Hi, the university labs we work with want a planetary exploration rover prototype they can drive on indoor sand beds, to try out navigation software before anything flies. We'd build about four a year. Parts and machining should stay near €30,000 each, so please think hard before adding another expensive drive.

It has to turn on the spot and also drive straight sideways. With any one wheel standing on a 100 mm stone, the others must stay on the sand. I want 0.15 m/s and two hours of normal driving on a charge. It should weigh no more than 15 kg and go into a transport case of 700 x 500 x 500 mm inside, wheels straight. On top it carries a 2 kg payload, bolted with four M4 screws on a 100 mm square. Students will drive it into rocks, so 150 N sideways on any wheel's rim mustn't break anything. Parked with the payload on a 30° slope, it must stay put with the power off. A stop button has to cut all the drives, and nothing may move again until someone presses a separate reset.

The labs' software runs on a single-board computer, 85 x 56 mm with holes on 58 x 49 mm, which gives off 10 W. Keep its processor under 80 °C in a 25 °C room, with dry sand flying about. We also fit a panoramic camera with a fixed mark in its view, a small laser sensor that reads the ground ahead of the front axle, and an amber beacon. The labs will take these apart a lot, so one person with hand tools should be able to get at the electronics and swap a motor cord.

---

**What the sand bed asks**

1. **Loads.** I estimate 12 kg, so 14 kg or 137 N with payload. Wheels are 208 mm over their cleats. A wheel that pulls its own share of the weight needs 137/4 × 0.104 = 3.6 N m. Parking on 30° needs 137 × sin 30° × 0.104 = 7.1 N m over all wheels.

**Keeping every wheel down**

2. **Four wheels on two rocker beams.** A rigid chassis would lift a wheel on the stone. Six wheels climb better, but each needs a 121 mm radius to swing its steering. Three axles then take 4 × 121 + 208 = 692 mm of the 700 mm case, plus four more reducers. The price aim rules that out. With a 390 mm wheelbase, a 100 mm stone tilts one beam by asin(100/390) = 15°. The body takes half, so each rocker turns 7.5° of its ±18°.

3. **Mitre gears under the floor hold the body at the mean angle.** A balance bar over the lid would be simpler, but it crosses the payload's place. Four gears of module 1.5 with 30 teeth run in a closed 86 mm housing. Each half shaft has two 15 mm bearings, 33 mm between centres. Two cross rails tie the pivot blocks together against the gears' thrust.

4. **Soft stops.** Pins in the beams touch polyurethane buffers at 16° and sink in 2 mm by 18°. A 15 N m rocker load puts 15/0.058 = 260 N on one. At twice that load I estimate 3.1° past the touch, so a 34 N m knock on a wheel steered across takes about 3.1 × 34/30 = 3.5°. Such a wheel meets the boom at 21.3°. With the buffers straight under the floor the rocker would reach 21.5°; two 1 mm washers under each stop it 2/58 rad = 2° sooner, at 19.5°.

5. **Beams** are 436 x 36 x 15 mm, 6061, with rows of 22 mm holes. At the 27 mm middle recess, 15 N m gives 8 MPa without counting the web, so the holes cost little strength against upright loads.

**Swinging a wheel through a quarter turn**

6. **Each wheel steers ±90°.** Skid steering ploughs sand and can't go sideways. The tread's middle stands 47 mm outboard of the steering axis; setting it underneath would need a leg arched over the wheel. The price of the offset is torque: 3.6 × 47/104 = 1.6 N m at rated drive and 2.8 at peak. A size 8 strain wave set carries 2.4 N m rated and 4.8 repeatedly. Its motor is limited to 4.7.

7. **A slip clutch guards that reducer.** A 150 N knock can act up to 104 mm from the axis, so with up to 16 N m, and the reducer bears 9 for a moment. A larger set needs a larger bearing round its cup, and the 41 mm one already leaves only 2.5 mm of wall at the sides of the 46 mm bracket. Disc springs press with 965 N: 965 × (0.36 × 15.3 + 0.12 × 5.8) = 6.0 N m. With 20% scatter it slips between 4.8 and 7.2. The angle reader sits after the clutch, so a slip loses no angle.

**Driving and holding**

8. **Wheel drive.** A 22 mm motor with an 18 V winding and a 4.4:1 head turns a 100:1 strain wave set. It gives 0.052 × 100 × 0.7 = 3.6 N m rated, 6.2 at the current limit, and 100°/s. A spring-applied brake holds 0.01 × 4.4 × 100 = 4.4 N m per wheel, so two brakes have torque enough for the slope. Steering has no brake, which saves four; with the power off, only the friction in its gears holds it.

9. **Axle.** A preloaded pair of 20 mm angular contact bearings takes side loads both ways. A lip seal on a hardened track keeps sand out.

**A body that opens, and a hot computer in a closed box**

10. **Frame and skins.** Four rails, two end walls and a bulkhead carry thin sheet panels. A folded box has fewer pieces, but gives poorer access and no thick edges for threads. Pockets in the end walls save mass.

11. **Cooling.** A fan would draw in sand. An aluminium bridge takes the 10 W to the floor instead: about 3.9 K/W, plus 5 K from body to room, gives 25 + 39 + 5 = 69 °C.

12. **Power and stop.** The pack holds 22.2 × 7.5 = 166 Wh; I budget 81 W. The button's two contacts open a relay and a transistor in series, and drop the brakes. The relay holds itself and closes again only by the reset button.

13. **Cords.** Steering cords plug into the side panels (M8), wheel cords into the floor (M12), so neither cord of a corner fits the other's socket. Front and rear cords of one kind can still be swapped, so they need marks at both ends, which aren't in the model yet. Free loops at the pivots and legs take up the movement.

**Making sixteen corners a year**

- No tooling pays at this volume, so no castings or mouldings.
- Milled 6061: legs, brackets, retainers, beams, pivot blocks, differential housing, end walls, bulkhead, rails, boom, camera shelf and mark, heat bridge. Pockets have corner radii for the cutter.
- Turned, with milling where needed: wheels, drive housings, motor caps and flanges, axle tubes and pivot spacers in 6061; hubs in 7075; half shafts, clutch spindles, sleeves, spacers and nuts in stainless 303; axles in stainless 420, hardened and ground. The yoke is milled 7075.
- Laser cut: floor, panels, lid, hatch, tray, battery bar, differential cover, clamp rings, clutch plates and washers, felt rings. The beacon plate is also bent.
- Cross rails are sawn and drilled, the cross pin is ground shaft steel, and the battery cradle is printed in PETG.
- Five circuit boards are etched and populated.
- Bought: motors, reducers, gears, bearings, seals, springs, linings, encoders, connectors, battery, computer, instruments and fasteners.

**Putting it together, and getting back in**

1. Differential housing onto the floor, then pinions; pivots push into mesh through its side windows; cross rails, screws, dowels, cover.
2. Tray with its boards, heat bridge, battery cradle.
3. Frame built aside on dowels and set on the floor; buffers with their washers, panels, beams, the steering cords' plugs.
4. Corner by corner: steering unit, drive unit, wheel. Then the wheel cords' plugs.
5. Battery, lid, hatch.

For service, the tray lifts out through the open lid with all its boards, once its leads are unplugged and four screws and the heat bridge are out. Pull dowels let one pivot come off alone.

**Against the brief**

- Turn on the spot and sideways: met; 50° and 90° of steering, with ±90° available.
- 100 mm stone under one wheel: met, 7.5° of rocker. Climbing onto it in sand: to be tested.
- 0.15 m/s: met from a full pack to an empty one, with 0.18. A 24 V winding would just miss it on an empty pack: at 18 V, 100°/s × 18/22.2 gives 0.147, and under load a motor slows by more than its voltage falls. So the wheel motors have an 18 V winding, with current limits a third higher. An empty pack can drive them at 100 × 24/22.2 = 108°/s, or 0.196. The controller holds them to 100°/s, so that a fuller pack doesn't spend its charge on speed.
- Two hours: 166/81 = 2.05 h by budget, with no reserve; to be tested. All eight motors at rated current without pause would draw about 89 W and give 1.9 h; to cover that, the pack must grow to 2 × 89/22.2 = 8.02 Ah or more.
- 15 kg: 12.0 kg by estimate; to be weighed.
- Case: met, 599 x 447 x 435 mm over sensor, wheel screws and beacon plate, in 700 x 500 x 500.
- Payload: four M4 press nuts on 100 mm, closed underneath; met.
- 150 N on a rim: the clutch stays under the reducer's 9 N m, and leg and axle see about 14 and 20 MPa. At the rim's farthest place, 234 + 100 = 334 mm from the rocker pivot, the push bends the half shaft with 50 N m: 50000 / 323 mm³ = 155 MPa at its outer bearing. Annealed 303 yields at about 205 to 240 MPa, but the rover's weight and the notch at the bearing's shoulder come on top. So the shaft's strength isn't shown: both must be worked out before release, and a stronger steel chosen if they ask for it. The wheel's 10 x 4 mm spokes, the beam bent flatwise at its holes, and the rocker's stops when the wheel is steered across (150 N × 229 mm = 34 N m) are to be tested.
- 30° parked: to be tested. The wheel brakes suffice, 4.4 N m each against 1.8. Grip on sand is unproven, and so is the unbraked steering, which 17 N × 47 mm = 0.8 N m tries to turn, or about 1.6 if the lower two wheels hold alone. If its friction measures less, the steering motors need brakes.
- Stop and reset: the circuit provides for both; to be tested on the finished boards.
- Computer: met, standoffs at 58 x 49 mm carry the 85 x 56 mm board.
- Processor under 80 °C: 69 °C by estimate; to be tested.
- Sand: shafts are sealed, but the clutches stand open and body seams have no gaskets, so fine dust is to be tested. If it gets in, clutch covers and gaskets must be added.
- Access: met with hand tools; cords unplug at body and motor, once their clips are unscrewed.
- Camera, mark, ground sensor, beacon: all fitted; the sensor sits about 90 mm ahead of the front axle.
- €30,000: not costed; quotes for parts and machining must settle it. Four wheels, no steering brakes, no tooling and sheet skins serve it.
- Four a year: met, with no tooling to pay off.

Weak spots still open: legs hang to 81 mm and wheel motors to 93 mm above ground, so a straddled 100 mm stone can strike them. The motors have no guards yet, and the labs must say whether they will straddle stones that high. The clutch's lowest slip is only 0.1 N m over the steering peak, and its square adds about 1.2° of backlash. Each clutch's slip must be measured, and the steering's current limit lowered if the gap is smaller; the controller has to be tried with the backlash.

design.py (build123d, millimetres) builds the pieces and their assembly, and ends with product, the parts list, where each made piece names the folder of its shop programs. Its other words: bodies: what moves as one, the first standing still; joins: how the copies of a body hold; joints: a tree, each at 0 in the pose drawn; stops: copies that meet at the end of a range; couples: gears, screws, belts and cables; rolls: how it runs on the floor; cables: drawn only; order: each copy with the way it comes from, and how far; show: about six seconds of the product at work; along: threaded on before the wire is fixed; carries: the load of its use; yearly: how many are made in a year; spec: the ratings, loads, sizes and flows of such a product; drives: what moves each axis; tools: tool points with their payload. Part 1 of 4:

FILE: design.py
import math
from dataclasses import dataclass

from build123d import *


# ---------------------------------------------------------------- holes

UP, DOWN = (0, 0, 1), (0, 0, -1)
PLUS_X, MINUS_X, PLUS_Y, MINUS_Y = (1, 0, 0), (-1, 0, 0), (0, 1, 0), (0, -1, 0)
ABOVE, BELOW = (Align.CENTER, Align.CENTER, Align.MIN), (Align.CENTER, Align.CENTER, Align.MAX)
PITCH = {2: 0.4, 2.5: 0.45, 3: 0.5, 4: 0.7}  # ISO metric coarse
CLEAR = {2: 2.2, 2.5: 2.7, 3: 3.4, 4: 4.5}
SKIN_CLEAR = 2.9  # for the M2.5 screws of panels and lids, which meet several pieces
DOWEL_PRESS, DOWEL_SLIP, DOWEL_DEPTH = 2.98, 3.02, 7  # reamed holes for 3 mm dowels
DOWEL_FREE = 3.1  # where a pilot centres the piece, and the dowels only carry its torque
RUN_OUT = 3  # pitches of core hole under a blind thread
LEAD_IN, RING_EDGE = 0.5, 0.3  # chamfers on bores, spigots and shaft ends, and on thin rings


@dataclass(frozen=True)
class Holes:
    """Like holes: their mouths, the way the drill goes, diameter and depth; "plain", "tap" or "ream"; a counterbore or countersink."""

    at: list
    way: tuple
    d: float
    depth: float
    kind: str = "plain"
    through: bool = True
    counterbore: tuple = None
    countersink: float = None

    def places(self, lift=0):
        return [Plane(Vector(p) - Vector(self.way) * lift, z_dir=-Vector(self.way)).location for p in self.at]


def tapped(at, way, m, depth, through=False):
    return Holes(at, way, m, depth, "tap", through)


def cut(*sets):
    """Takes the holes out of the part being built."""
    for h in sets:
        with Locations(*h.places()):
            if h.kind == "tap" and not h.through:
                Cylinder((h.d - PITCH[h.d]) / 2, h.depth + RUN_OUT * PITCH[h.d], align=BELOW, mode=Mode.SUBTRACT)
            Cylinder(h.d / 2, h.depth, align=BELOW, mode=Mode.SUBTRACT)
            if h.counterbore:
                Cylinder(h.counterbore[0] / 2, h.counterbore[1], align=BELOW, mode=Mode.SUBTRACT)
            if h.countersink:
                Cone(h.d / 2, h.countersink / 2, (h.countersink - h.d) / 2, align=BELOW, mode=Mode.SUBTRACT)


def polar(r, angle):
    return r * math.cos(math.radians(angle)), r * math.sin(math.radians(angle))


def bolt_circle(d, count, z, start=0):
    return [(*polar(d / 2, start + 360 * k / count), z) for k in range(count)]


def corners(x, y, z):
    return [(-x, -y, z), (x, -y, z), (x, y, z), (-x, y, z)]


def at_z(points, z):
    return [(p[0], p[1], z) for p in points]


def turned(profile):
    """Revolves a list of (diameter, z) about Z into the part being built."""
    with BuildSketch(Plane.XZ) as section:
        Polygon(*[(d / 2, z) for d, z in profile], align=None)
    revolve(section.sketch, axis=Axis.Z)


def lead_in(d, z, way, size=LEAD_IN):
    """Chamfers the mouth of a bore on the Z axis, which runs from z the given way (1 or -1)."""
    with Locations(Plane((0, 0, z), z_dir=(0, 0, way))):
        Cone(d / 2 + size, d / 2, size, align=ABOVE, mode=Mode.SUBTRACT)


# ---------------------------------------------------------------- stance

WHEELBASE = 390
STEER_Y = 161  # steering axes, from the middle plane
PIVOT_Z = 233
ROCKER_RANGE, STEER_RANGE = 18, 90
SPOKE_ANGLES = (17, 24, 28, 28)

# ---------------------------------------------------------------- bought units


@dataclass(frozen=True)
class StrainWave:
    """Catalogue sizes of a cup component set; z = 0 is the circular spline's face on the cup's side."""

    od: float
    width: float
    pcd: float
    hole: float
    teeth_d: float
    cup_d: float
    cup_length: float
    wall: float
    boss_d: float
    boss_t: float
    bore: float
    boss_pcd: float
    boss_hole: float
    hub_d: float
    hub_top: float
    set_z: float
    shaft: float


@dataclass(frozen=True)
class GearMotor:
    """Catalogue sizes of a planetary gear motor; z = 0 is its flange, the shaft points down.  The shaft is ordered with a shoulder, and a groove for an E-clip (groove, outside, thickness)."""

    d: float
    head: float
    motor: float
    encoder: float
    pilot: float
    pcd: float
    screws: int
    shaft: float
    shoulder: float
    clip: tuple

    @property
    def length(self):
        return self.head + self.motor + self.encoder


@dataclass(frozen=True)
class Connector:
    """Catalogue sizes of a circular socket that is fitted from behind its wall, and of its moulded plug; m is their coupling thread, and lengths run from the wall's back."""

    m: float
    thread: float
    pitch: float
    front: float
    body: float
    tail: float
    flange: tuple
    nut: tuple
    plug_d: float
    ring: float
    plug_l: float

    @property
    def hole(self):
        return self.thread + 0.2


WAVE_8 = StrainWave(30, 4, 25.5, 2.2, 20.35, 20.2, 15, 0.3, 12.5, 1.7, 5, 9, 2.2, 8.3, 7.1, 5.55, 3)
WAVE_11 = StrainWave(40, 5, 35, 2.9, 28, 27.75, 17.2, 0.4, 17.5, 2.4, 7, 12.5, 2.4, 12.5, 8.6, 6.8, 5)
WAVE_SCREWS, WAVE_RATIO = 6, 100
STEER_MOTOR = GearMotor(16, 19, 33, 7, 7, 13, 2, 3, 4.4, (2.3, 6, 0.6))
WHEEL_MOTOR = GearMotor(22, 20, 32, 6, 12, 17, 3, 5, 6.4, (4, 9, 0.7))
SHAFT_FLAT, SHAFT_STEP, SHAFT_TIP, E_PLAY = 0.3, 1, 2, 0.05
ROTOR_TURN = 45  # the set screws of each wave generator stand between the screws round them
MOTOR_PLUG = (7, 9, 5)  # the encoder's keyed plug: out from the case, wide, high
BRAKE_L = 14  # behind the wheel motor's encoder
CROSSED_ROLLER = (25, 41, 8)  # bore, outside, width
WHEEL_BEARING = (20, 32, 7)  # 71804, angular contact, a matched pair set back to back
PIVOT_BEARING = (15, 28, 7)  # 6902-2RS
SEAL = (22, 35, 7)  # DIN 3760 AS
SNAP_T, SNAP_SLOT = 1.2, 1.3
CLAMP_T = 1
CLAMP_8_D, CLAMP_8_BORE = 13, 4
READER, READER_EAR, READER_NOSE_D, READER_SCREW, READER_GAP = (19, 7, 6), 2.5, 5, 7, 0.5  # potted head of an angle encoder: long, wide, high; its nose ends so far from the magnet ring
CORD_D, LEAD_D, FINE_LEAD_D, POWER_D = 4.8, 2.5, 1.6, 3  # motor cords, thin leads, the leads of the steering readers and the aerial, the battery's leads
CLIP_T, CLIP_W, CLIP_NECK, CLIP_TAB = 0.8, 7, 4.6, 3.5  # nylon P-clips for an M3 screw: from the cable's side to the screw, and beyond it
STEER_OUTLET = Connector(8, 10, 0.75, 8, 7, 10, (13, 2), (12, 2.5), 10, 4, 28.5)  # M8, IEC 61076-2-104
WHEEL_OUTLET = Connector(12, 16, 1.5, 10, 9, 13, (20, 3), (19, 3), 15, 8, 45)  # M12, IEC 61076-2-101: neither cord of a corner goes into the other's socket
SOCKET_WALL = 2  # the catalogue's nut stands on a wall of this thickness
PLUG_SEAT, PLUG_BEND, PLUG_ARM = 1, 24, 16  # where a plug's tip stops, and where an angled one's cord leaves it
GROMMET_D, GROMMET_BORE, GROMMET_FLANGE, GROMMET_SKIN, GRIP_T = 12, 8, (16, 2), 0.8, 2  # slit grommet: the lead's plug passes the bare hole, and the grommet closes round the lead


def clip_reach(cable):
    """From a P-clip's screw to the middle of its cable."""
    return cable / 2 + CLIP_NECK


# ---------------------------------------------------------------- wheel and its drive: z runs outboard from the steering axis, y is up

RIM_D, RIM_T, RIM_W = 200, 2.5, 28
GROUSERS, GROUSER_H, GROUSER_T, GROUSER_ROOT = 48, 4, 2, 3.5
WHEEL_D = RIM_D + 2 * GROUSER_H
AXLE_Z = WHEEL_D / 2
WHEEL_FACE, WEB_T = 61, 4
SPOKES, SPOKE_W, WINDOW_D, WINDOW_ROOT, WINDOW_CORNER = 8, 10, 184, 6, 3.5
HUB_D, HUB_HOLE = 26, 5
AXLE_END = WHEEL_FACE - WEB_T
HUB_END, HUB_PCD = AXLE_END - 3, 14
WHEEL_HOLES = Holes(bolt_circle(HUB_PCD, 4, WHEEL_FACE, 45), DOWN, CLEAR[3], WEB_T)
WHEEL_DOWEL_HOLES = Holes(bolt_circle(HUB_PCD, 2, WHEEL_FACE), DOWN, DOWEL_FREE, WEB_T)

SPLINE_SEAT = -1
CUP_END = SPLINE_SEAT + WAVE_11.cup_length
SLEEVE_D, SLEEVE_BORE, SLEEVE_L = 23.5, 20.05, 7  # sleeve and spacer are ground to one length, so that the nut gives the pair its preload
SLEEVE_COLLAR_D, SLEEVE_COLLAR_L = 28.3, 4  # the collar centres the spacer
INNER_BEARING = 22.5
OUTER_BEARING = INNER_BEARING + WHEEL_BEARING[2] + SLEEVE_L
SNAP_Z = OUTER_BEARING + WHEEL_BEARING[2]
SPACER_D, SPACER_BORE = 31.7, 28.5
AXLE_RELIEF, PILOT_L = 1, 1.5
AXLE_BORE, AXLE_BORE_DEPTH = 6, 28
FIT = 0.02  # comes off each spigot
AXLE_SEAT_D, AXLE_TRACK_D = WHEEL_BEARING[0] + 0.01, SEAL[0] - FIT  # ground: k5 in the bearings; the seal's track, which is their shoulder and also centres the wheel
UNDERCUT_D, UNDERCUT_W = 19.6, 1.1
NUT_M, NUT_PITCH, NUT_D, NUT_FLATS, NUT_L, NUT_STEP = 20, 1, 28, 25, 5, 1
THREAD_START, THREAD_END, THREAD_RELIEF_D, THREAD_RELIEF_W = CUP_END + AXLE_RELIEF, INNER_BEARING - 0.8, 18.5, 1.5
AXLE_CUP_HOLES = tapped(bolt_circle(WAVE_11.boss_pcd, WAVE_SCREWS, CUP_END), UP, 2, 5.5)
AXLE_WHEEL_HOLES = tapped(at_z(WHEEL_HOLES.at, AXLE_END), DOWN, 3, 7.5)
AXLE_DOWEL_HOLES = Holes(at_z(WHEEL_DOWEL_HOLES.at, AXLE_END), DOWN, DOWEL_PRESS, 10 - WEB_T, "ream", False)

LEG_T, LEG_TOP_W, LEG_FOOT, LEG_CORNER = 26, 64, 46, 6
LEG_WINDOW_W, LEG_WINDOW_Y, LEG_WINDOW_R = 44, 33, 9
LEG_POCKET_Y, LEG_POCKET_DEPTH, LEG_POCKET_R = 28, 18, 6
FLANGE_T, FLANGE_D, FLANGE_SCREW = 4, 58, 17.5
NOSE_D, NOSE_END = 40, 53.5
CUP_ROOM_D, HOUSING_GROOVE_D = 29.5, 33
HOUSING_SEAT_D = WHEEL_BEARING[1] + FIT  # retaining compound takes up the play
SEAL_Z = NOSE_END - SEAL[2] - LEAD_IN
HOUSING_FLANGE_HOLES = Holes(corners(FLANGE_SCREW, FLANGE_SCREW, LEG_T / 2 + FLANGE_T), DOWN, CLEAR[3], FLANGE_T)
HOUSING_SPLINE_HOLES = tapped(bolt_circle(WAVE_11.pcd, WAVE_SCREWS, SPLINE_SEAT), UP, 2.5, 6)
CAP_L, CAP_ROOM_D, CAP_ROOM_DEPTH, CAP_NOTCH_W, CAP_NOTCH_DEPTH = 10, 29, 6.5, 3.2, 3.4
CAP_NOTCHES = (ROTOR_TURN, ROTOR_TURN + 90)
PLUG_ANGLE = 90  # the wheel motor's plug points up, between two screws
CAP_FACE = SPLINE_SEAT - WAVE_11.width
MOTOR_FACE = CAP_FACE - CAP_L
CAP_SPLINE_HOLES = Holes(at_z(HOUSING_SPLINE_HOLES.at, CAP_FACE), DOWN, CLEAR[2.5], CAP_L)
CAP_MOTOR_HOLES = Holes(bolt_circle(WHEEL_MOTOR.pcd, WHEEL_MOTOR.screws, CAP_FACE - CAP_ROOM_DEPTH, PLUG_ANGLE), DOWN, CLEAR[2], CAP_L - CAP_ROOM_DEPTH)

# ---------------------------------------------------------------- steering: z = 0 is the bracket's underside, -y is outboard

STEER_Z = 189
BRACKET_W, BRACKET_CORNER, BRACKET_FLOOR, BRACKET_TOP = 46, 8, 22, 62
BACK_T, GUSSET_T, BRACKET_POCKET_R = 6, 4, 5.5
CEILING = 17.5  # the circular spline is screwed up against it
STEER_SEAT = CEILING - WAVE_8.width
MOTOR_SEAT = STEER_SEAT + WAVE_8.hub_top + STEER_MOTOR.shoulder
ROLLER_Z = 1  # the retainer's spigot fills the mouth of the bore
ROLLER_TOP = ROLLER_Z + CROSSED_ROLLER[2]
GENERATOR_WAY = 21  # the wave generator goes in through the floor, when the two splines are in mesh
BRACKET_BORES = [(CROSSED_ROLLER[1], ROLLER_TOP), (35, 13), (WAVE_8.od, CEILING), (GENERATOR_WAY, BRACKET_FLOOR)]  # diameter, depth
BEAM_CENTRE = PIVOT_Z - STEER_Z
BRACKET_BOLT = (12, 11.5)
BRACKET_DOWEL = 14.5
BRACKET_SPOT = (7.5, 2)
BRACKET_BEAM_HOLES = Holes([(x, BRACKET_W / 2 - BACK_T, BEAM_CENTRE + z) for x, z, _ in corners(*BRACKET_BOLT, 0)], PLUS_Y, CLEAR[4], BACK_T, counterbore=BRACKET_SPOT)
BRACKET_DOWEL_HOLES = Holes([(0, BRACKET_W / 2 - BACK_T, BEAM_CENTRE + s * BRACKET_DOWEL) for s in (-1, 1)], PLUS_Y, DOWEL_SLIP, BACK_T, "ream")
BRACKET_SPLINE_HOLES = tapped(bolt_circle(WAVE_8.pcd, WAVE_SCREWS, CEILING), UP, 2, BRACKET_FLOOR - CEILING, through=True)
BRACKET_CLIP_HOLE = tapped([(BRACKET_W / 2, 19, BEAM_CENTRE)], MINUS_X, 3, 5.5)

COLLAR_D, MOUNT_D, MOUNT_T, MOUNT_SPIGOT_L, MOUNT_ROOM_D, MOUNT_PCD = 21, 33, 2, 1.8, 17.5, 28  # the motor's flange
MOUNT_HOLES = Holes(bolt_circle(MOUNT_PCD, 4, BRACKET_FLOOR + MOUNT_T, 45), DOWN, CLEAR[2], MOUNT_T)
MOUNT_MOTOR_HOLES = Holes(bolt_circle(STEER_MOTOR.pcd, STEER_MOTOR.screws, BRACKET_FLOOR), UP, CLEAR[2], MOTOR_SEAT - BRACKET_FLOOR)
BRACKET_MOUNT_HOLES = tapped(at_z(MOUNT_HOLES.at, BRACKET_FLOOR), DOWN, 2, BRACKET_FLOOR - CEILING, through=True)

CLAMP_GAP = 0.2  # retainer and yoke stand off by this much, so that their screws press the bearing's rings
RETAINER_LOW, RETAINER_BORE, RETAINER_SCREW_R, RETAINER_SCREW_SPREAD = -8, 36, 23.4, 10  # a pair of screws in each corner
RETAINER_HOLES = Holes([(*polar(RETAINER_SCREW_R, 45 + 90 * k + s * RETAINER_SCREW_SPREAD), RETAINER_LOW) for k in range(4) for s in (-1, 1)], UP, CLEAR[3], -CLAMP_GAP - RETAINER_LOW, counterbore=(6, 3.2))
BRACKET_RETAINER_HOLES = tapped(at_z(RETAINER_HOLES.at, 0), UP, 3, 8.2)
MAGNET_D, MAGNET_T, MAGNET_Z = 35, 3, -5.5  # the ring turns inside the retainer, between the sealed bearing and a felt ring
RETAINER_NOSE_HOLE = Holes([(0, BRACKET_W / 2, MAGNET_Z + MAGNET_T / 2)], MINUS_Y, READER_NOSE_D, (BRACKET_W - MAGNET_D) / 2)
RETAINER_READER_HOLES = tapped([(s * READER_SCREW, *RETAINER_NOSE_HOLE.at[0][1:]) for s in (-1, 1)], MINUS_Y, 2, 7, through=True)  # right into the bore; the reader's screws close them
FELT_D, FELT_BORE, FELT_T, FELT_FITTED = 40, 35.2, 2, 1.5

YOKE_TOP, YOKE_T, YOKE_WAIST_D, YOKE_WAIST_R, YOKE_CORNER, YOKE_BOSS_D = RETAINER_LOW - FELT_FITTED, 5, 41, 6, 1, 29.96
STEER_STOP, STEER_PIN, STEER_PIN_R, YOKE_TAB_EDGE = 95, (4, 10), 30.5, 4  # two pins on the yoke meet the retainer's sides at this angle
STEER_PIN_AT = polar(STEER_PIN_R, math.degrees(math.acos((BRACKET_W + STEER_PIN[0]) / 2 / STEER_PIN_R)) - STEER_STOP)
YOKE_PIN_HOLES = Holes([(s * STEER_PIN_AT[0], STEER_PIN_AT[1], YOKE_TOP) for s in (-1, 1)], DOWN, STEER_PIN[0] - FIT, YOKE_T, "ream")
YOKE_SCREW, SUNK_D = (27.5, 7), 6.72
YOKE_LEG_HOLES = Holes(corners(*YOKE_SCREW, YOKE_TOP), DOWN, CLEAR[3], YOKE_T, countersink=SUNK_D)
YOKE_DOWEL_HOLES = Holes([(s * YOKE_SCREW[0], 0, YOKE_TOP) for s in (-1, 1)], DOWN, DOWEL_SLIP, YOKE_T, "ream")

SPIGOT_D = CROSSED_ROLLER[0] - FIT  # the steering hub: g6; retaining compound takes up the play
SPIGOT_FOOT, SPIGOT_FLANGE_D, SPIGOT_RIM, SPIGOT_ROOM_D, SPIGOT_RELIEF, SPIGOT_PCD = YOKE_TOP + CLAMP_GAP, 29.5, 11, 21.6, 0.8, 18
CUP_SEAT = STEER_SEAT - WAVE_8.cup_length

# A slip clutch guards the reducer from knocks on the wheel.  The flexspline turns a spindle, which passes freely through hub and yoke, and whose plate is sprung against a lining under the yoke
# The springs press with 965 N; lining (0.36 at R 15.3) and washer (0.12 at R 5.8) then slip at 6 N m.  The nut is set to that by a torque wrench on the yoke.
# With 20% of scatter that is over the drive's peak of 4.7 N m, and under the 9 that the reducer bears for a moment.  The magnet ring is on the yoke, so a slip loses no angle.
CLUTCH_TORQUE, CLUTCH_SCATTER = 6, 0.2
SPINDLE_BORE, SPINDLE_D, SPINDLE_WAY, SPINDLE_M, SPINDLE_PITCH = 13, 10, 10.2, 8, 1
PLATE_SQUARE, SQUARE_PLAY = 8.2, 0.06  # the plate slides on the spindle's square, which still stands clear of the thread
SPINDLE_SQUARE = PLATE_SQUARE - SQUARE_PLAY
WASHER_D, WASHER_T, LEDGE_T = 12.8, 0.5, 1.2  # the head bears on a ledge in the hub, and shuts the reducer's grease in
LINING_D, LINING_BORE, LINING_T, LINING_RECESS_D, LINING_RECESS = 35, 26, 1.5, 35.2, 0.5
CLUTCH_PLATE_T, CLUTCH_PLATE_R, SQUARE_OVER, SQUARE_SHORT = 3, 1.1, 0.5, 0.3  # the square begins above the plate and ends inside it, so that the plate follows the lining
DISC_SPRING, DISC_FITTED, DISC_SPRINGS = (16, 8.2, 0.9), 1, 3  # DIN 2093 A: outside, bore, thickness; each is 1.25 high when free, and they stand in series
CLUTCH_SHIM, CLUTCH_NUT = (14, 8, 0.5), (13, 4)  # DIN 988: outside, bore, thickness; ISO 4035: across flats, high
LEDGE_Z, LINING_Z = SPIGOT_FOOT + LEDGE_T, YOKE_TOP - YOKE_T + LINING_RECESS
CLUTCH_PLATE_Z = LINING_Z - LINING_T - CLUTCH_PLATE_T
CLUTCH_SHIM_Z = CLUTCH_PLATE_Z - DISC_SPRINGS * DISC_FITTED - CLUTCH_SHIM[2]
SQUARE_TOP, SQUARE_END = LINING_Z - LINING_T + SQUARE_OVER, CLUTCH_PLATE_Z + SQUARE_SHORT
SPINDLE_THREAD, SPINDLE_END = CLUTCH_SHIM_Z + 1.5 * SPINDLE_PITCH, CLUTCH_SHIM_Z - CLUTCH_NUT[1] - SPINDLE_PITCH
SPINDLE_CUP_HOLES = tapped(bolt_circle(WAVE_8.boss_pcd, WAVE_SCREWS, CUP_SEAT), DOWN, 2, 4)
YOKE_SPINDLE_HOLE = Holes([(0, 0, YOKE_TOP)], DOWN, SPINDLE_WAY, YOKE_T)

SPIGOT_YOKE_HOLES = tapped(bolt_circle(SPIGOT_PCD, 4, SPIGOT_FOOT, 45), UP, 3, CUP_SEAT - SPIGOT_RELIEF - SPIGOT_FOOT, through=True)
SPIGOT_DOWEL_HOLES = Holes(bolt_circle(SPIGOT_PCD, 2, SPIGOT_FOOT), UP, DOWEL_PRESS, 5, "ream", False)
YOKE_HUB_HOLES = Holes(at_z(SPIGOT_YOKE_HOLES.at, LINING_Z), UP, CLEAR[3], YOKE_T - LINING_RECESS, countersink=SUNK_D)
YOKE_DRIVE_HOLES = Holes(at_z(SPIGOT_DOWEL_HOLES.at, YOKE_TOP), DOWN, DOWEL_FREE, YOKE_T)
LEG_TOP = STEER_Z + YOKE_TOP - YOKE_T - AXLE_Z
LEG_YOKE_HOLES = tapped([(x, LEG_TOP, y) for x, y, _ in YOKE_LEG_HOLES.at], MINUS_Y, 3, 8.5)
LEG_DOWEL_HOLES = Holes([(x, LEG_TOP, y) for x, y, _ in YOKE_DOWEL_HOLES.at], MINUS_Y, DOWEL_PRESS, DOWEL_DEPTH, "ream", False)
LEG_FLANGE_HOLES = tapped(at_z(HOUSING_FLANGE_HOLES.at, LEG_T / 2), DOWN, 3, 7.5)
LEG_CLIP_HOLE = tapped([(26, 49, -LEG_T / 2)], UP, 3, 6)

# ---------------------------------------------------------------- rocker: z runs outboard from the middle plane, y is up

BEAM_L, BEAM_H, BEAM_T, BEAM_CORNER = WHEELBASE + BRACKET_W, 36, 15, 0.5
BEAM_OUT = STEER_Y - BRACKET_W / 2
BEAM_IN = BEAM_OUT - BEAM_T
BEAM_HOLE_D, BEAM_PITCH, BEAM_HOLES = 22, 30.5, 6
BEAM_HOLE_X = [s * (WHEELBASE / 2 - k * BEAM_PITCH) for s in (-1, 1) for k in range(BEAM_HOLES)]
BEAM_WEB_X = [WHEELBASE / 2 - (k + 0.5) * BEAM_PITCH for k in range(BEAM_HOLES - 1)]  # between the holes, from the end inward
BEAM_RECESS_D, BEAM_WEB_T, BEAM_PILOT_D = 27, 6, 10
BEAM_PILOT = Holes([(0, 0, BEAM_IN + BEAM_WEB_T)], DOWN, BEAM_PILOT_D, BEAM_WEB_T, "ream")
BEAM_PCD = 18.5
BEAM_SHAFT_HOLES = Holes(bolt_circle(BEAM_PCD, 4, BEAM_IN + BEAM_WEB_T, 45), DOWN, CLEAR[4], BEAM_WEB_T)
BEAM_DRIVE_HOLES = Holes(bolt_circle(BEAM_PCD, 2, BEAM_IN + BEAM_WEB_T), DOWN, DOWEL_FREE, BEAM_WEB_T)
BEAM_BRACKET_HOLES = tapped([(s * WHEELBASE / 2 + x, y, BEAM_OUT) for s in (-1, 1) for x, y, _ in corners(*BRACKET_BOLT, 0)], DOWN, 4, 9.5)
BEAM_DOWEL_HOLES = Holes([(s * WHEELBASE / 2, t * BRACKET_DOWEL, BEAM_OUT) for s in (-1, 1) for t in (-1, 1)], DOWN, DOWEL_PRESS, DOWEL_DEPTH, "ream", False)
BEAM_CABLE = BEAM_IN + 3.5
TOP_CLIP_X, UNDER_CLIP_X = (BEAM_WEB_X[2], BEAM_WEB_X[1]), (BEAM_WEB_X[3], BEAM_WEB_X[1])  # inner and outer clip, for the steering cord on top and the wheel cord below
BEAM_CLIP_SCREW = BEAM_CABLE + clip_reach(CORD_D)
BEAM_TOP_HOLES = tapped([(s * x, BEAM_H / 2, BEAM_CLIP_SCREW) for s in (-1, 1) for x in TOP_CLIP_X], MINUS_Y, 3, 6)
BEAM_UNDER_HOLES = tapped([(s * x, -BEAM_H / 2, BEAM_CLIP_SCREW) for s in (-1, 1) for x in UNDER_CLIP_X], PLUS_Y, 3, 6)
UNDER_FLOOR = 26  # from the pivot up to the floor
BUFFER_D, BUFFER_H, BUFFER_STUD, STOP_PIN = 15, 15, 13, (6, 30)
BUFFER_WASHER, BUFFER_WASHERS = (12, 4.3, 1), 2  # ISO 7093: outside, bore, thickness; under each buffer, so that a hard knock can't bring a steered wheel to the boom
BUFFER_PACK = BUFFER_WASHERS * BUFFER_WASHER[2]
BUFFER_GIVE = 2  # the pin has sunk so far into its buffer at the end of the rocker's range, so that a steered wheel stays clear of body and boom under load
STOP_X = BEAM_WEB_X[-1]
STOP_Y = (UNDER_FLOOR - BUFFER_PACK - BUFFER_H + BUFFER_GIVE - STOP_PIN[0] / 2 - polar(STOP_X, ROCKER_RANGE)[1]) / math.cos(math.radians(ROCKER_RANGE))
BUFFER_X = round(polar(STOP_X, ROCKER_RANGE)[0] - polar(STOP_Y, ROCKER_RANGE)[1], 1)
BEAM_STOP_HOLES = Holes([(s * STOP_X, STOP_Y, BEAM_IN) for s in (-1, 1)], UP, 5.98, 10, "ream", False)

GEAR_MODULE, GEAR_TEETH, GEAR_FACE, GEAR_BACKLASH = 1.5, 30, 9, 0.08  # mitre gears
GEAR_FRONT, GEAR_BACK, GEAR_END, GEAR_HUB_D, GEAR_BORE, GEAR_SET_Z = 17, 25, 36, 22, 12, 30.5
KEY_W, KEY_L, KEY_DEPTH, KEY_HUB_DEPTH = 4, 16, 2.5, 1.8  # DIN 6885 A
KEY_TIMING = 0.25  # degrees: a side gear's keyway is cut on the middle of a tooth, and the shaft's keyway is clocked to its dowel holes; with the play of key and dowels the body stands level within 0.9
KEY_Z = (GEAR_FRONT + GEAR_END) / 2
BLOCK_IN, BLOCK_OUT, BLOCK_W, BLOCK_R, BLOCK_LIP_D = 60, 113.5, 52, 19, 25
PIVOT_INNER, PIVOT_OUTER = 70, 103
PIVOT_SNAP = PIVOT_OUTER + PIVOT_BEARING[2]
BLOCK_GROOVE_D, SHAFT_GROOVE_D, SHAFT_SLOT = 28.8, 14.4, 1.1
PIVOT_SPACER_D, PIVOT_SPACER_BORE = 27.9, 25
PIVOT_SPACER_L = PIVOT_OUTER - PIVOT_INNER - PIVOT_BEARING[2]
SHAFT_SHOULDER_D, SHAFT_FLANGE_D, SHAFT_FLANGE_T, SHAFT_PILOT_L = 18.5, 27, 11, 5
SHAFT_BORE, SHAFT_BORE_DEPTH = 6, 60
SHAFT_BEAM_HOLES = tapped(at_z(BEAM_SHAFT_HOLES.at, BEAM_IN), DOWN, 4, 7.2)
SHAFT_DOWEL_HOLES = Holes(at_z(BEAM_DRIVE_HOLES.at, BEAM_IN), DOWN, DOWEL_PRESS, DOWEL_DEPTH, "ream", False)
BLOCK_SCREW_X, BLOCK_SCREW_Z = 19, (81, 97)
BLOCK_FLOOR_HOLES = tapped([(s * BLOCK_SCREW_X, UNDER_FLOOR, z) for s in (-1, 1) for z in BLOCK_SCREW_Z], MINUS_Y, 4, 8.5)
PULL_DOWEL, BLOCK_DOWEL_Z = (5, 20), sum(BLOCK_SCREW_Z) / 2  # they go in through the cross rails once the block is screwed, and an M3 screw draws them out again
PULL_THREAD = tapped([(0, 0, PULL_DOWEL[1])], DOWN, 3, 6)
BLOCK_DOWEL_HOLES = Holes([(s * BLOCK_SCREW_X, UNDER_FLOOR, BLOCK_DOWEL_Z) for s in (-1, 1)], MINUS_Y, PULL_DOWEL[0] - FIT, DOWEL_DEPTH + 1, "ream", False)
ROCKER_MAGNET_D, ROCKER_MAGNET_T, ROCKER_MAGNET_Z = 24, 5, 64  # the ring turns inside the block, and is read through the floor
READER_Z = ROCKER_MAGNET_Z + ROCKER_MAGNET_T / 2
BLOCK_NOSE_HOLE = Holes([(0, UNDER_FLOOR, READER_Z)], MINUS_Y, READER_NOSE_D, UNDER_FLOOR - ROCKER_MAGNET_D / 2)
BLOCK_READER_HOLES = tapped([(s * READER_SCREW, UNDER_FLOOR, READER_Z) for s in (-1, 1)], MINUS_Y, 2, 5.5)
V_RING_D, V_RING_FREE, V_RING_FITTED = 35, 7.5, 6.5  # on the half shaft's flange, against the block's outer face

# ---------------------------------------------------------------- differential, about its centre

DIFF_W, DIFF_R, DIFF_ROOM, DIFF_ROOM_R, DIFF_DEPTH, COVER_T = 86, 10, 76.2, 20, 26, 2
DIFF_SCREW, DIFF_DOWEL = 36.5, (39, 27)
DIFF_FLOOR_HOLES = tapped(corners(DIFF_SCREW, DIFF_SCREW, UNDER_FLOOR), DOWN, 4, 8.5)
DIFF_DOWEL_HOLES = Holes(corners(*DIFF_DOWEL, UNDER_FLOOR)[::2], DOWN, DOWEL_PRESS, DOWEL_DEPTH, "ream", False)
DIFF_COVER_HOLES = tapped(corners(DIFF_SCREW, DIFF_SCREW, -DIFF_DEPTH), UP, 3, 7.5)
DIFF_WALL, DIFF_MOUTH = (DIFF_W - DIFF_ROOM) / 2, 1
DIFF_WINDOW_D = 48  # a side gear goes in through it, on its half shaft
CROSS_PIN_D, CROSS_PIN_L = 7.96, DIFF_ROOM - 0.1
PIN_SCREW = (5, 10, 4, 8, 9, 4)  # shoulder screw: shoulder and its length, thread and its length, head and its height
PIN_SCREW_SEAT = DIFF_W / 2 + 0.05 - PIN_SCREW[1]
DIFF_PIN_HOLES = [Holes([(s * DIFF_W / 2, 0, 0)], (-s, 0, 0), PIN_SCREW[0] + FIT, DIFF_WALL, "ream") for s in (-1, 1)]
CROSS_PIN_HOLES = [Holes([(0, 0, s * CROSS_PIN_L / 2)], (0, 0, -s), PIN_SCREW[2], 15, "tap", False, (PIN_SCREW[0] + 0.05, CROSS_PIN_L / 2 - PIN_SCREW_SEAT)) for s in (-1, 1)]
BUSH, TOE_BUSH_L = (8, 12.03, 12, 16, 2), 8  # bore, outside as sold (r6), length, flange, flange thickness; the plain bush under the teeth
TUBE_D, TUBE_BORE, TUBE_HEAD_D, TUBE_HEAD_T, TUBE_SPIGOT_L = 28, 22, 47.8, 4.5, 3.5  # the axle tube closes the way from window to pivot block
O_RING, O_GROOVE_D, O_SLOT = (45, 1.5), 45.6, 2
O_RING_Z = (DIFF_W - TUBE_HEAD_T) / 2

# ---------------------------------------------------------------- body

BODY_L, FRAME_W, FRAME_H = 334, 235, 118
FLOOR_T, LID_T, PANEL_T = 3, 2, 1.5
FLOOR_Z = PIVOT_Z + UNDER_FLOOR
FRAME_Z = FLOOR_Z + FLOOR_T + FRAME_H / 2
LID_Z = FRAME_Z + FRAME_H / 2
WALL_T, WALL_SKIN, RIB_T, POCKET_R, POCKET_GRID = 10, 2, 4, 6, (3, 2)  # pockets and ribs inside the end walls
RAIL_W, RAIL_H, RAIL_L, RAIL_SCREW = 14, 12, BODY_L - 2 * WALL_T, 10.5
RAIL_Y, RAIL_Z = FRAME_W / 2 - RAIL_SCREW, (FRAME_H - RAIL_H) / 2
POCKET_W = (FRAME_W - 2 * RAIL_W + RIB_T) / POCKET_GRID[0] - RIB_T
SHELF_RIB_T = 20  # the front wall's level rib carries the camera
BULKHEAD_X, BULKHEAD_T, BULKHEAD_SCREW_X, BULKHEAD_RIM, NOTCH_PLAY, NOTCH_RELIEF_D = 74, 12, 82, 10, 0.2, 6
BULKHEAD_WINDOW = (88, FRAME_H - 2 * BULKHEAD_RIM, 10)  # wide, high, corner
BULKHEAD_WINDOW_X, WINDOW_EDGE = 49, 1  # the windows' edges are chamfered for the leads
PANEL_MARGIN, PANEL_PITCH, PANEL_SCREWS = 3, 61, 6
PANEL_ROW = [(k - (PANEL_SCREWS - 1) / 2) * PANEL_PITCH for k in range(PANEL_SCREWS)]
WALL_COLUMN, BULKHEAD_COLUMN, WALL_SCREW = (-45, 0, 45), (-40, 0, 40), 6
SEAM_X, SEAM_GAP, SHEET_CORNER = 76, 0.4, 1
LID_ROW, HATCH_ROW, FLOOR_ROW, FLOOR_END_Y = (-140, -45, 68), (92, 140), (-140, -100, 100, 140), 50
OUTLET_X, OUTLET_Z, OUTLET_DROOP = 9, -38, 45
PAYLOAD_NUTS = corners(50, 50, 0)  # M4 on a 100 mm square, blanked with set screws until a payload is fitted
CLINCH, CLINCH_BARREL, CLINCH_THREAD = (5.4, 0.9, 7.9, 2.7), (5.2, 10.3), 7.1  # blind self-clinching nut M4: shank and its length, flange and its height; its closed barrel; its thread's depth
BLANKING_L = 8  # the set screw is tightened on the nut's floor, and then stands just under the lid's face
FLOOR_CORNER = 20  # a wheel that is steered across passes here at the end of its rocker's travel
CROSS_RAIL = (14, 206, 10)  # two of them tie the pivot blocks together, so that the gears stay in mesh under load
CROSS_RAIL_HOLES = Holes([(0, s * y, CROSS_RAIL[2]) for s in (-1, 1) for y in BLOCK_SCREW_Z], DOWN, CLEAR[4], CROSS_RAIL[2])
CROSS_RAIL_DOWEL_HOLES = Holes([(0, s * BLOCK_DOWEL_Z, CROSS_RAIL[2]) for s in (-1, 1)], DOWN, PULL_DOWEL[0] + 0.5, CROSS_RAIL[2])

RAIL_SIDE_HOLES = tapped([(x, 0, 0) for x in PANEL_ROW], PLUS_Y, 2.5, 5.5)
RAIL_END_HOLES = [tapped([(s * RAIL_L / 2, RAIL_SCREW, 0)], (-s, 0, 0), 3, 7) for s in (-1, 1)]
TOP_RAIL_HOLES = tapped([(x, RAIL_SCREW, RAIL_H / 2) for x in LID_ROW + HATCH_ROW], DOWN, 2.5, RAIL_H, through=True)
BOTTOM_RAIL_HOLES = tapped([(x, RAIL_SCREW, RAIL_H / 2) for x in FLOOR_ROW], DOWN, 3, RAIL_H, through=True)
RAIL_BUFFER_HOLES = tapped([(s * BUFFER_X, RAIL_SCREW - 1.5, RAIL_H / 2) for s in (-1, 1)], DOWN, 4, RAIL_H, through=True)
FRAME_DOWEL, FRAME_DOWEL_OUT, RAIL_DOWEL, BULKHEAD_DOWEL = (2, 8), 3.5, (4, 3.5), (78, 5)  # one dowel at each end lines a rail up before its screw is driven
BULKHEAD_PLAY = 0.6  # round its two dowels, which only keep it from sliding until it is screwed
RAIL_DOWEL_HOLES = [Holes([(s * RAIL_L / 2, RAIL_DOWEL[0], s * RAIL_DOWEL[1])], (-s, 0, 0), FRAME_DOWEL[0] - FIT, FRAME_DOWEL[1] - FRAME_DOWEL_OUT, "ream", False) for s in (-1, 1)]
RAIL_BULKHEAD_HOLE = Holes([(*BULKHEAD_DOWEL, RAIL_H / 2)], DOWN, FRAME_DOWEL[0] - FIT, RAIL_H, "ream")
BUFFER_Y = FRAME_W / 2 - RAIL_BUFFER_HOLES.at[0][1]

# End walls and bulkhead: x across, y up; z inward from a wall's outer face, but toward the body's +x end from the bulkhead's face at BULKHEAD_X.
WALL_RAIL_HOLES = Holes(corners(RAIL_Y, RAIL_Z, 0), UP, CLEAR[3], WALL_T, counterbore=(6, 3.4))
WALL_DOWEL_HOLES = Holes([(s * (FRAME_W / 2 - RAIL_DOWEL[0]), t * RAIL_Z + s * RAIL_DOWEL[1], WALL_T) for s in (-1, 1) for t in (-1, 1)], DOWN, FRAME_DOWEL[0] + FIT, FRAME_DOWEL_OUT + 0.5, "ream", False)
WALL_SIDE_HOLES = [tapped([(s * FRAME_W / 2, y, WALL_SCREW) for y in WALL_COLUMN], (-s, 0, 0), 2.5, 5.5) for s in (-1, 1)]
WALL_TOP_HOLE = tapped([(0, FRAME_H / 2, WALL_T / 2)], MINUS_Y, 2.5, 5.5)
WALL_FLOOR_HOLES = tapped([(s * FLOOR_END_Y, -FRAME_H / 2, WALL_T / 2) for s in (-1, 1)], PLUS_Y, 3, 6.5)
BULKHEAD_SIDE_HOLES = [tapped([(s * FRAME_W / 2, y, BULKHEAD_SCREW_X - BULKHEAD_X) for y in BULKHEAD_COLUMN], (-s, 0, 0), 2.5, 5.5) for s in (-1, 1)]
BULKHEAD_TOP_HOLE = tapped([(0, FRAME_H / 2, BULKHEAD_SCREW_X - BULKHEAD_X)], MINUS_Y, 2.5, 5.5)
BULKHEAD_FLOOR_HOLES = tapped([(s * FLOOR_END_Y, -FRAME_H / 2, BULKHEAD_T / 2) for s in (-1, 1)], PLUS_Y, 3, 6.5)
BULKHEAD_DOWEL_HOLES = Holes([(s * (FRAME_W / 2 - BULKHEAD_DOWEL[1]), RAIL_H + NOTCH_PLAY - FRAME_H / 2, BULKHEAD_DOWEL[0] - BULKHEAD_X) for s in (-1, 1)], PLUS_Y, FRAME_DOWEL[0] + BULKHEAD_PLAY, FRAME_DOWEL_OUT + 0.3, through=False)
BULKHEAD_CLIP_HOLE = tapped([(0, 10, 0)], UP, 3, 5.5)

# Front fittings: x runs ahead of the front wall.
SHELF_Z, SHELF_T, SHELF_W, CAMERA_AHEAD, SHELF_SCREW = 6, 6, 24, 20, 7
SHELF_WALL_HOLES = tapped([(0, s * SHELF_SCREW, 0) for s in (-1, 1)], PLUS_X, 3, 7.5)
SHELF_CAMERA_HOLES = Holes([(CAMERA_AHEAD, s * SHELF_SCREW, -SHELF_T / 2) for s in (-1, 1)], UP, CLEAR[2.5], SHELF_T)
SHELF_CABLE_HOLE = Holes([(CAMERA_AHEAD, 0, SHELF_T / 2)], DOWN, 9, SHELF_T)  # the lead's plug passes it, to the socket in the camera's base
CAMERA = ((20, 25), (23, 22), 6)  # foot and head (diameter, height), and the cone on top
CAMERA_HOLES = Holes([(0, s * SHELF_SCREW, 0) for s in (-1, 1)], UP, 2.5, 6)
CAMERA_SOCKET, CAMERA_PLUG = (5, 0.5, 4.5), (6.5, 16)  # M5 socket in its base, IEC 61076-2-105 (thread, pitch, depth); the plug reaches down through the shelf
BOOM_L, BOOM_H, BOOM_T, BOOM_RISE, BOOM_Z, BOOM_NOSE, BOOM_SCREW, BOOM_CORNER = 127, 23, 8, 5, -23, 12, 7, 3
BOOM_Y = (FRAME_W - BOOM_T) / 2
BOOM_WALL_HOLES = tapped([(0, s * BOOM_SCREW, 0) for s in (-1, 1)], PLUS_X, 4, 7.5)
BOOM_TIP = (BOOM_L - 20, polar(BOOM_L - 20, BOOM_RISE)[1] - 4)
BOOM_SENSOR_HOLES = Holes([(BOOM_TIP[0], BOOM_TIP[1] + y, -BOOM_T / 2) for y in (-2, 8)], UP, CLEAR[2.5], BOOM_T)
BOOM_CLIP_HOLE = tapped([(14, -4, -BOOM_T / 2)], UP, 3, BOOM_T, through=True)
TARGET_Z, TARGET_SCREW, TARGET_THROAT = 35.5, 3.5, 6
TARGET_OUTLINE = [(0, -7.5), (13, -6), (21, -16), (28, -16), (29, 9), (0, 10.5)]
TARGET_WALL_HOLES = tapped([(0, s * TARGET_SCREW, 0) for s in (-1, 1)], PLUS_X, 3, 7.5)
SENSOR = (32, 20, 10)
SENSOR_HOLES = Holes([(0, y - BOOM_TIP[1], 0) for _, y, _ in BOOM_SENSOR_HOLES.at], UP, 2.5, 6)
AERIAL_AT, AERIAL_AHEAD, AERIAL_D, AERIAL_L = (15, 29), 7, 4.5, 44
FRONT_GROMMETS = [(0, -24), (72, -24)]
FRONT_SHELF_HOLES = Holes([(s * SHELF_SCREW, SHELF_Z, 0) for s in (-1, 1)], UP, CLEAR[3], WALL_T)
FRONT_BOOM_HOLES = Holes([(BOOM_Y, BOOM_Z + s * BOOM_SCREW, 0) for s in (-1, 1)], UP, CLEAR[4], WALL_T)
FRONT_TARGET_HOLES = Holes([(BOOM_Y, TARGET_Z + s * TARGET_SCREW, 0) for s in (-1, 1)], UP, CLEAR[3], WALL_T)
FRONT_AERIAL_HOLE = Holes([(*AERIAL_AT, 0)], UP, 6.2, WALL_SKIN)
FRONT_GROMMET_HOLES = Holes(at_z(FRONT_GROMMETS, 0), UP, GROMMET_D, WALL_SKIN)
FRONT_CLIP_HOLE = Holes([(-67, 40, 0)], UP, CLEAR[3], WALL_SKIN)
REAR_STOP_HOLE = Holes([(-80, 25, 0)], UP, 16.2, WALL_SKIN)
REAR_SWITCH_HOLE = Holes([(-80, -25, 0)], UP, 12.2, WALL_SKIN)
REAR_RESET_HOLE = Holes([(80, 25, 0)], UP, 12.2, WALL_SKIN)
REAR_CHARGE_HOLE = Holes([(80, -25, 0)], UP, 12.2, WALL_SKIN)

BEACON_AT, BEACON_TURN, BEACON_Z = (-112, 78), -48, 18
BEACON_D, BEACON_FOOT, BEACON_L, BEACON_STUD, BEACON_NECK = 30, 20, 47, 10, 24
PLATE_W, PLATE_T, PLATE_BEND, PLATE_FOOT, PLATE_LOW, PLATE_HIGH = 36, 3, 3, 22, 41, 53
PLATE_SCREWS = [(-16, s * 12) for s in (-1, 1)]
BEACON_GROMMET = (-32, -14)


def by_beacon(x, y):
    """A point of the beacon plate's foot, on the lid."""
    c, s = polar(1, BEACON_TURN)
    return BEACON_AT[0] + x * c - y * s, BEACON_AT[1] + x * s + y * c


LID_SCREWS = [(x, s * RAIL_Y) for x in LID_ROW for s in (-1, 1)] + [(-BODY_L / 2 + WALL_T / 2, 0)]
HATCH_SCREWS = [(x, s * RAIL_Y) for x in HATCH_ROW for s in (-1, 1)] + [(BULKHEAD_SCREW_X, 0), (BODY_L / 2 - WALL_T / 2, 0)]
PANEL_HOLES = [(x, s * RAIL_Z) for x in PANEL_ROW for s in (-1, 1)] + [(s * (BODY_L / 2 - WALL_SCREW), y) for s in (-1, 1) for y in WALL_COLUMN] + [(BULKHEAD_SCREW_X, y) for y in BULKHEAD_COLUMN]
OUTLETS = [(s * OUTLET_X, OUTLET_Z) for s in (-1, 1)]

# Inside the body
BATTERY, BATTERY_X = (57, 114, 70), 121.5
BATTERY_OUT, BATTERY_IN, BATTERY_FUSE, BATTERY_SOCKET_H = (-19, 30), (19, -35), (-19, -25), 8  # on its top: supply socket, charge socket, fuse
CRADLE_T, CRADLE_WALL, CRADLE_H, CRADLE_PLAY, CRADLE_L, CRADLE_R = 3, 2.4, 18, 0.8, 150, 3
POST_Y, POST_L, POST_ROOM_D, BAR_W, BAR_T = 66, 80, 8.8, 20, 3
PAD = (BAR_W, 100, 10)  # foam, as sold; the bar squeezes it to 7
TRAY_X, TRAY_SIZE, TRAY_T, TRAY_RISE, TRAY_R = -41, (218, 160), 2, 15, 5
TRAY_Z = FLOOR_Z + FLOOR_T + TRAY_RISE
TRAY_POSTS = [(TRAY_X + x, y) for x, y, _ in corners(96, 62, 0)]
STANDOFF_D, STANDOFF_L, BOARD_T, BOARD_R, BOARD_HOLE, BOARD_INSET = 4.2, 8, 1.6, 2, 2.7, 4
BOARD_Z = TRAY_Z + STANDOFF_L
DRIVER_SIZE, MAIN_SIZE, COMPUTER_SIZE, COMPUTER_HOLES = (64, 44), (146, 62), (56, 85), (49, 58)
DRIVER_AT = [(-34, -56), (34, -56), (-34, 56), (34, 56)]
MAIN_AT, COMPUTER_AT = (-7, 0), (-116, 0)
DRIVER_PLUGS = {"bus": (0, 16.5), "wheel": (-12, -16.5), "steer": (11, -16.5)}
MAIN_PLUGS = {"battery": (66, 12), "stop": (65, -12), "front left": (-13, -26), "rear left": (13, -26), "front right": (-13, 26), "rear right": (13, 26),
              "computer": (-66, -11), "rocker": (-40, -26), "beacon": (-40, 26), "boom": (-67, 12)}
PLUG_H = 9  # a plug in its socket, above the board

# The heat bridge stands on the floor, with thermal paste, and reaches through the tray to the processor: x is up, y toward the processor
# Gap pad 1.0, bridge 1.4, foot 0.5 and spreading in the floor 1.0 K/W, and 5 K from the body to the room: the processor is at 69 C with 10 W in a room of 25 C.
PROCESSOR_Y, PROCESSOR = -12, (16, 16, 2.4)
GAP_PAD_T, GAP_PAD_FITTED = 2, 1.5
BRIDGE_W, BRIDGE_T, BRIDGE_REACH, BRIDGE_STEP, BRIDGE_FILLET, BRIDGE_CORNER, BRIDGE_SCREW, BRIDGE_PLAY = 28, 12, 40, 4, 5.5, 2, 8, 1
BRIDGE_AT = (COMPUTER_AT[0], COMPUTER_AT[1] + PROCESSOR_Y - BRIDGE_REACH)
BRIDGE_FACE = TRAY_RISE + STANDOFF_L + BOARD_T + PROCESSOR[2] + GAP_PAD_FITTED
BRIDGE_FLOOR_HOLES = tapped([(0, 0, s * BRIDGE_SCREW) for s in (-1, 1)], PLUS_X, 4, 8.5)
FLOOR_BRIDGE_SCREWS = [(BRIDGE_AT[0] + s * BRIDGE_SCREW, BRIDGE_AT[1]) for s in (-1, 1)]

def board_holes(size):
    """In the corners; the long main board has two more, between its bus sockets."""
    x, y = size[0] / 2 - BOARD_INSET, size[1] / 2 - BOARD_INSET
    return [p[:2] for p in corners(x, y, 0)] + ([(0, -y), (0, y)] if size == MAIN_SIZE else [])


COMPUTER_SCREWS = [(x, y - 10) for x, y, _ in corners(COMPUTER_HOLES[0] / 2, COMPUTER_HOLES[1] / 2, 0)]  # Raspberry Pi pattern
HEADER_AT, HEADER, HEADER_PINS, HEADER_PITCH = (24.5, -10), (5, 51, 8.5), 40, 2.54  # Raspberry Pi header: pin 1 is at the end away from the USB sockets, the even pins along the edge
COMPUTER_LEADS = {"red": 4, "black": 6, "white": 10, "green": 8}  # the main board's 5 V, ground, TX and RX go to the header's 5 V, ground, RXD and TXD
STANDOFFS = [(at[0] + x, at[1] + y) for at, holes in [*((at, board_holes(DRIVER_SIZE)) for at in DRIVER_AT), (MAIN_AT, board_holes(MAIN_SIZE)), (COMPUTER_AT, COMPUTER_SCREWS)] for x, y in holes]
FLOOR_OUTLETS = [(x * 44, y * 90) for y in (-1, 1) for x in (-1, 1)]
FLOOR_READER, FLOOR_READER_SCREWS = (0, -READER_Z), [(s * READER_SCREW, -READER_Z) for s in (-1, 1)]
FLOOR_FRAME_SCREWS = [(x, s * RAIL_Y) for x in FLOOR_ROW for s in (-1, 1)] + [(x, s * FLOOR_END_Y) for x in (-(BODY_L - WALL_T) / 2, BULKHEAD_X + BULKHEAD_T / 2, (BODY_L - WALL_T) / 2) for s in (-1, 1)]
FLOOR_BLOCK_SCREWS = [(x, s * z) for s in (-1, 1) for x, _, z in BLOCK_FLOOR_HOLES.at]
FLOOR_DIFF_SCREWS = [p[:2] for p in DIFF_FLOOR_HOLES.at]
FLOOR_BLOCK_DOWELS = [(x, s * z) for s in (-1, 1) for x, _, z in BLOCK_DOWEL_HOLES.at]
FLOOR_DOWELS = [Holes(at_z(points, FLOOR_T), DOWN, d, FLOOR_T, "ream") for points, d in ((FLOOR_BLOCK_DOWELS, PULL_DOWEL[0] + FIT), (DIFF_DOWEL_HOLES.at, DOWEL_SLIP))]
BUFFERS = [(t * BUFFER_X, s * BUFFER_Y) for s in (-1, 1) for t in (-1, 1)]
POSTS = [(BATTERY_X, s * POST_Y) for s in (-1, 1)]


def round_holes(points, d):
    """Takes round holes out of the sketch being built."""
    with Locations(*[p[:2] for p in points]):
        Circle(d / 2, mode=Mode.SUBTRACT)


def nearest(shapes, *points):
    return [shapes.sort_by_distance(p)[0] for p in points]


# ================================================================ wheel and wheel drive

WHEEL_PROFILE = [(HUB_HOLE, WHEEL_FACE), (WHEEL_D, WHEEL_FACE), (WHEEL_D, WHEEL_FACE - RIM_W), (RIM_D - 2 * RIM_T, WHEEL_FACE - RIM_W), (RIM_D - 2 * RIM_T, AXLE_END),
                 (HUB_D, AXLE_END), (HUB_D, HUB_END), (SEAL[0] + 2 * LEAD_IN, HUB_END), (SEAL[0], HUB_END + LEAD_IN), (SEAL[0], AXLE_END), (HUB_HOLE, AXLE_END)]


def spoke_window():
    """The opening between two spokes, about +X."""
    half = 180 / SPOKES
    apex = SPOKE_W / 2 / math.sin(math.radians(half))
    x, y = polar(RIM_D, half)
    with BuildSketch() as window:
        Polygon((apex, 0), (apex + x, -y), (apex + x, y), align=None)
        Circle(WINDOW_D / 2, mode=Mode.INTERSECT)
        fillet(window.vertices().filter_by(lambda v: abs(v.Y) > 1), WINDOW_CORNER)
        fillet(window.vertices().sort_by(Axis.X)[0], WINDOW_ROOT)
    return window.sketch


def grouser_gap():
    """The valley between two grousers, about +X."""
    half = 180 / GROUSERS
    apex = GROUSER_T / 2 / math.sin(math.radians(half))
    x, y = polar(WHEEL_D / 2 - apex + 2 * GROUSER_H, half)
    with BuildSketch() as gap:
        Polygon((apex, 0), (apex + x, -y), (apex + x, y), align=None)
        with Locations(Rot(0, 0, 180)):
            Circle(RIM_D / 2, mode=Mode.SUBTRACT)
        fillet(gap.vertices().group_by(Axis.X)[0], GROUSER_ROOT)
    return gap.sketch


def make_wheel():
    window, gap = spoke_window(), grouser_gap()
    with BuildPart() as wheel:
        turned(WHEEL_PROFILE)
        with BuildSketch(Plane.XY.offset(WHEEL_FACE)):
            with PolarLocations(0, SPOKES, 180 / SPOKES):
                add(window)
            with PolarLocations(0, GROUSERS, 180 / GROUSERS):
                add(gap)
        extrude(amount=-RIM_W, mode=Mode.SUBTRACT)
        cut(WHEEL_HOLES, WHEEL_DOWEL_HOLES)
    return wheel.part


AXLE_PROFILE = [(0, CUP_END - PILOT_L), (WAVE_11.bore - FIT - 2 * RING_EDGE, CUP_END - PILOT_L), (WAVE_11.bore - FIT, CUP_END - PILOT_L + RING_EDGE), (WAVE_11.bore - FIT, CUP_END), (WAVE_11.boss_d, CUP_END),
                (WAVE_11.boss_d, THREAD_START), (NUT_M - 2 * LEAD_IN, THREAD_START), (NUT_M, THREAD_START + LEAD_IN), (NUT_M, THREAD_END), (THREAD_RELIEF_D, THREAD_END),
                (THREAD_RELIEF_D, THREAD_END + THREAD_RELIEF_W), (AXLE_SEAT_D, THREAD_END + THREAD_RELIEF_W), (AXLE_SEAT_D, SNAP_Z - UNDERCUT_W), (UNDERCUT_D, SNAP_Z - UNDERCUT_W), (UNDERCUT_D, SNAP_Z),
                (AXLE_TRACK_D, SNAP_Z), (AXLE_TRACK_D, AXLE_END - LEAD_IN), (AXLE_TRACK_D - 2 * LEAD_IN, AXLE_END), (0, AXLE_END)]
AXLE_HOLLOW = Holes([(0, 0, AXLE_END)], DOWN, AXLE_BORE, AXLE_BORE_DEPTH, through=False)


def make_wheel_axle():
    with BuildPart() as axle:
        turned(AXLE_PROFILE)
        cut(AXLE_HOLLOW, AXLE_CUP_HOLES, AXLE_WHEEL_HOLES, AXLE_DOWEL_HOLES)
    return axle.part


def tube(d, bore, length, edge=0.0):
    with BuildPart() as ring:
        Cylinder(d / 2, length, align=ABOVE)
        if edge:
            chamfer(ring.edges().filter_by(GeomType.CIRCLE), edge)
        Hole(bore / 2)
    return ring.part


COLLAR_START = (SLEEVE_L - SLEEVE_COLLAR_L) / 2
SLEEVE_PROFILE = [(SLEEVE_BORE + 2 * RING_EDGE, SLEEVE_L), (SLEEVE_D, SLEEVE_L), (SLEEVE_D, SLEEVE_L - COLLAR_START), (SLEEVE_COLLAR_D - 2 * RING_EDGE, SLEEVE_L - COLLAR_START), (SLEEVE_COLLAR_D, SLEEVE_L - COLLAR_START - RING_EDGE),
                  (SLEEVE_COLLAR_D, COLLAR_START + RING_EDGE), (SLEEVE_COLLAR_D - 2 * RING_EDGE, COLLAR_START), (SLEEVE_D, COLLAR_START), (SLEEVE_D, 0), (SLEEVE_BORE + 2 * RING_EDGE, 0),
                  (SLEEVE_BORE, RING_EDGE), (SLEEVE_BORE, SLEEVE_L - RING_EDGE)]


def make_axle_sleeve():  # spaces the inner rings
    with BuildPart() as sleeve:
        turned(SLEEVE_PROFILE)
    return sleeve.part


NUT_PROFILE = [(NUT_M, NUT_L), (SLEEVE_D, NUT_L), (SLEEVE_D, NUT_L - NUT_STEP), (NUT_D, NUT_L - NUT_STEP), (NUT_D, 0), (NUT_M, 0)]


def make_axle_nut():  # its step bears on the inner ring alone
    with BuildPart() as nut:
        turned(NUT_PROFILE)
        with BuildSketch():
            RegularPolygon(NUT_FLATS / 2, 6, major_radius=False)
        extrude(amount=NUT_L, mode=Mode.INTERSECT)
    return nut.part


def make_bearing_spacer():
    return tube(SPACER_D, SPACER_BORE, SLEEVE_L, RING_EDGE)


HOUSING_OUTSIDE = [(WAVE_11.od - FIT - 2 * LEAD_IN, SPLINE_SEAT), (WAVE_11.od - FIT, SPLINE_SEAT + LEAD_IN), (WAVE_11.od - FIT, LEG_T / 2), (FLANGE_D, LEG_T / 2), (FLANGE_D, LEG_T / 2 + FLANGE_T),
                   (NOSE_D, LEG_T / 2 + FLANGE_T), (NOSE_D, NOSE_END - LEAD_IN), (NOSE_D - 2 * LEAD_IN, NOSE_END)]
HOUSING_INSIDE = [(SEAL[1] + 2 * LEAD_IN, NOSE_END), (SEAL[1], NOSE_END - LEAD_IN), (SEAL[1], SEAL_Z), (HOUSING_SEAT_D + 2 * RING_EDGE, SEAL_Z), (HOUSING_SEAT_D, SEAL_Z - RING_EDGE),
                  (HOUSING_SEAT_D, INNER_BEARING), (CUP_ROOM_D, INNER_BEARING), (CUP_ROOM_D, SPLINE_SEAT)]


def make_drive_housing():
    with BuildPart() as housing:
        turned(HOUSING_OUTSIDE + HOUSING_INSIDE)
        Box(LEG_FOOT, LEG_FOOT, 4 * NOSE_END, mode=Mode.INTERSECT)
        with Locations((0, 0, SNAP_Z)):
            Cylinder(HOUSING_GROOVE_D / 2, SNAP_SLOT, align=ABOVE, mode=Mode.SUBTRACT)
        cut(HOUSING_FLANGE_HOLES, HOUSING_SPLINE_HOLES)
    return housing.part
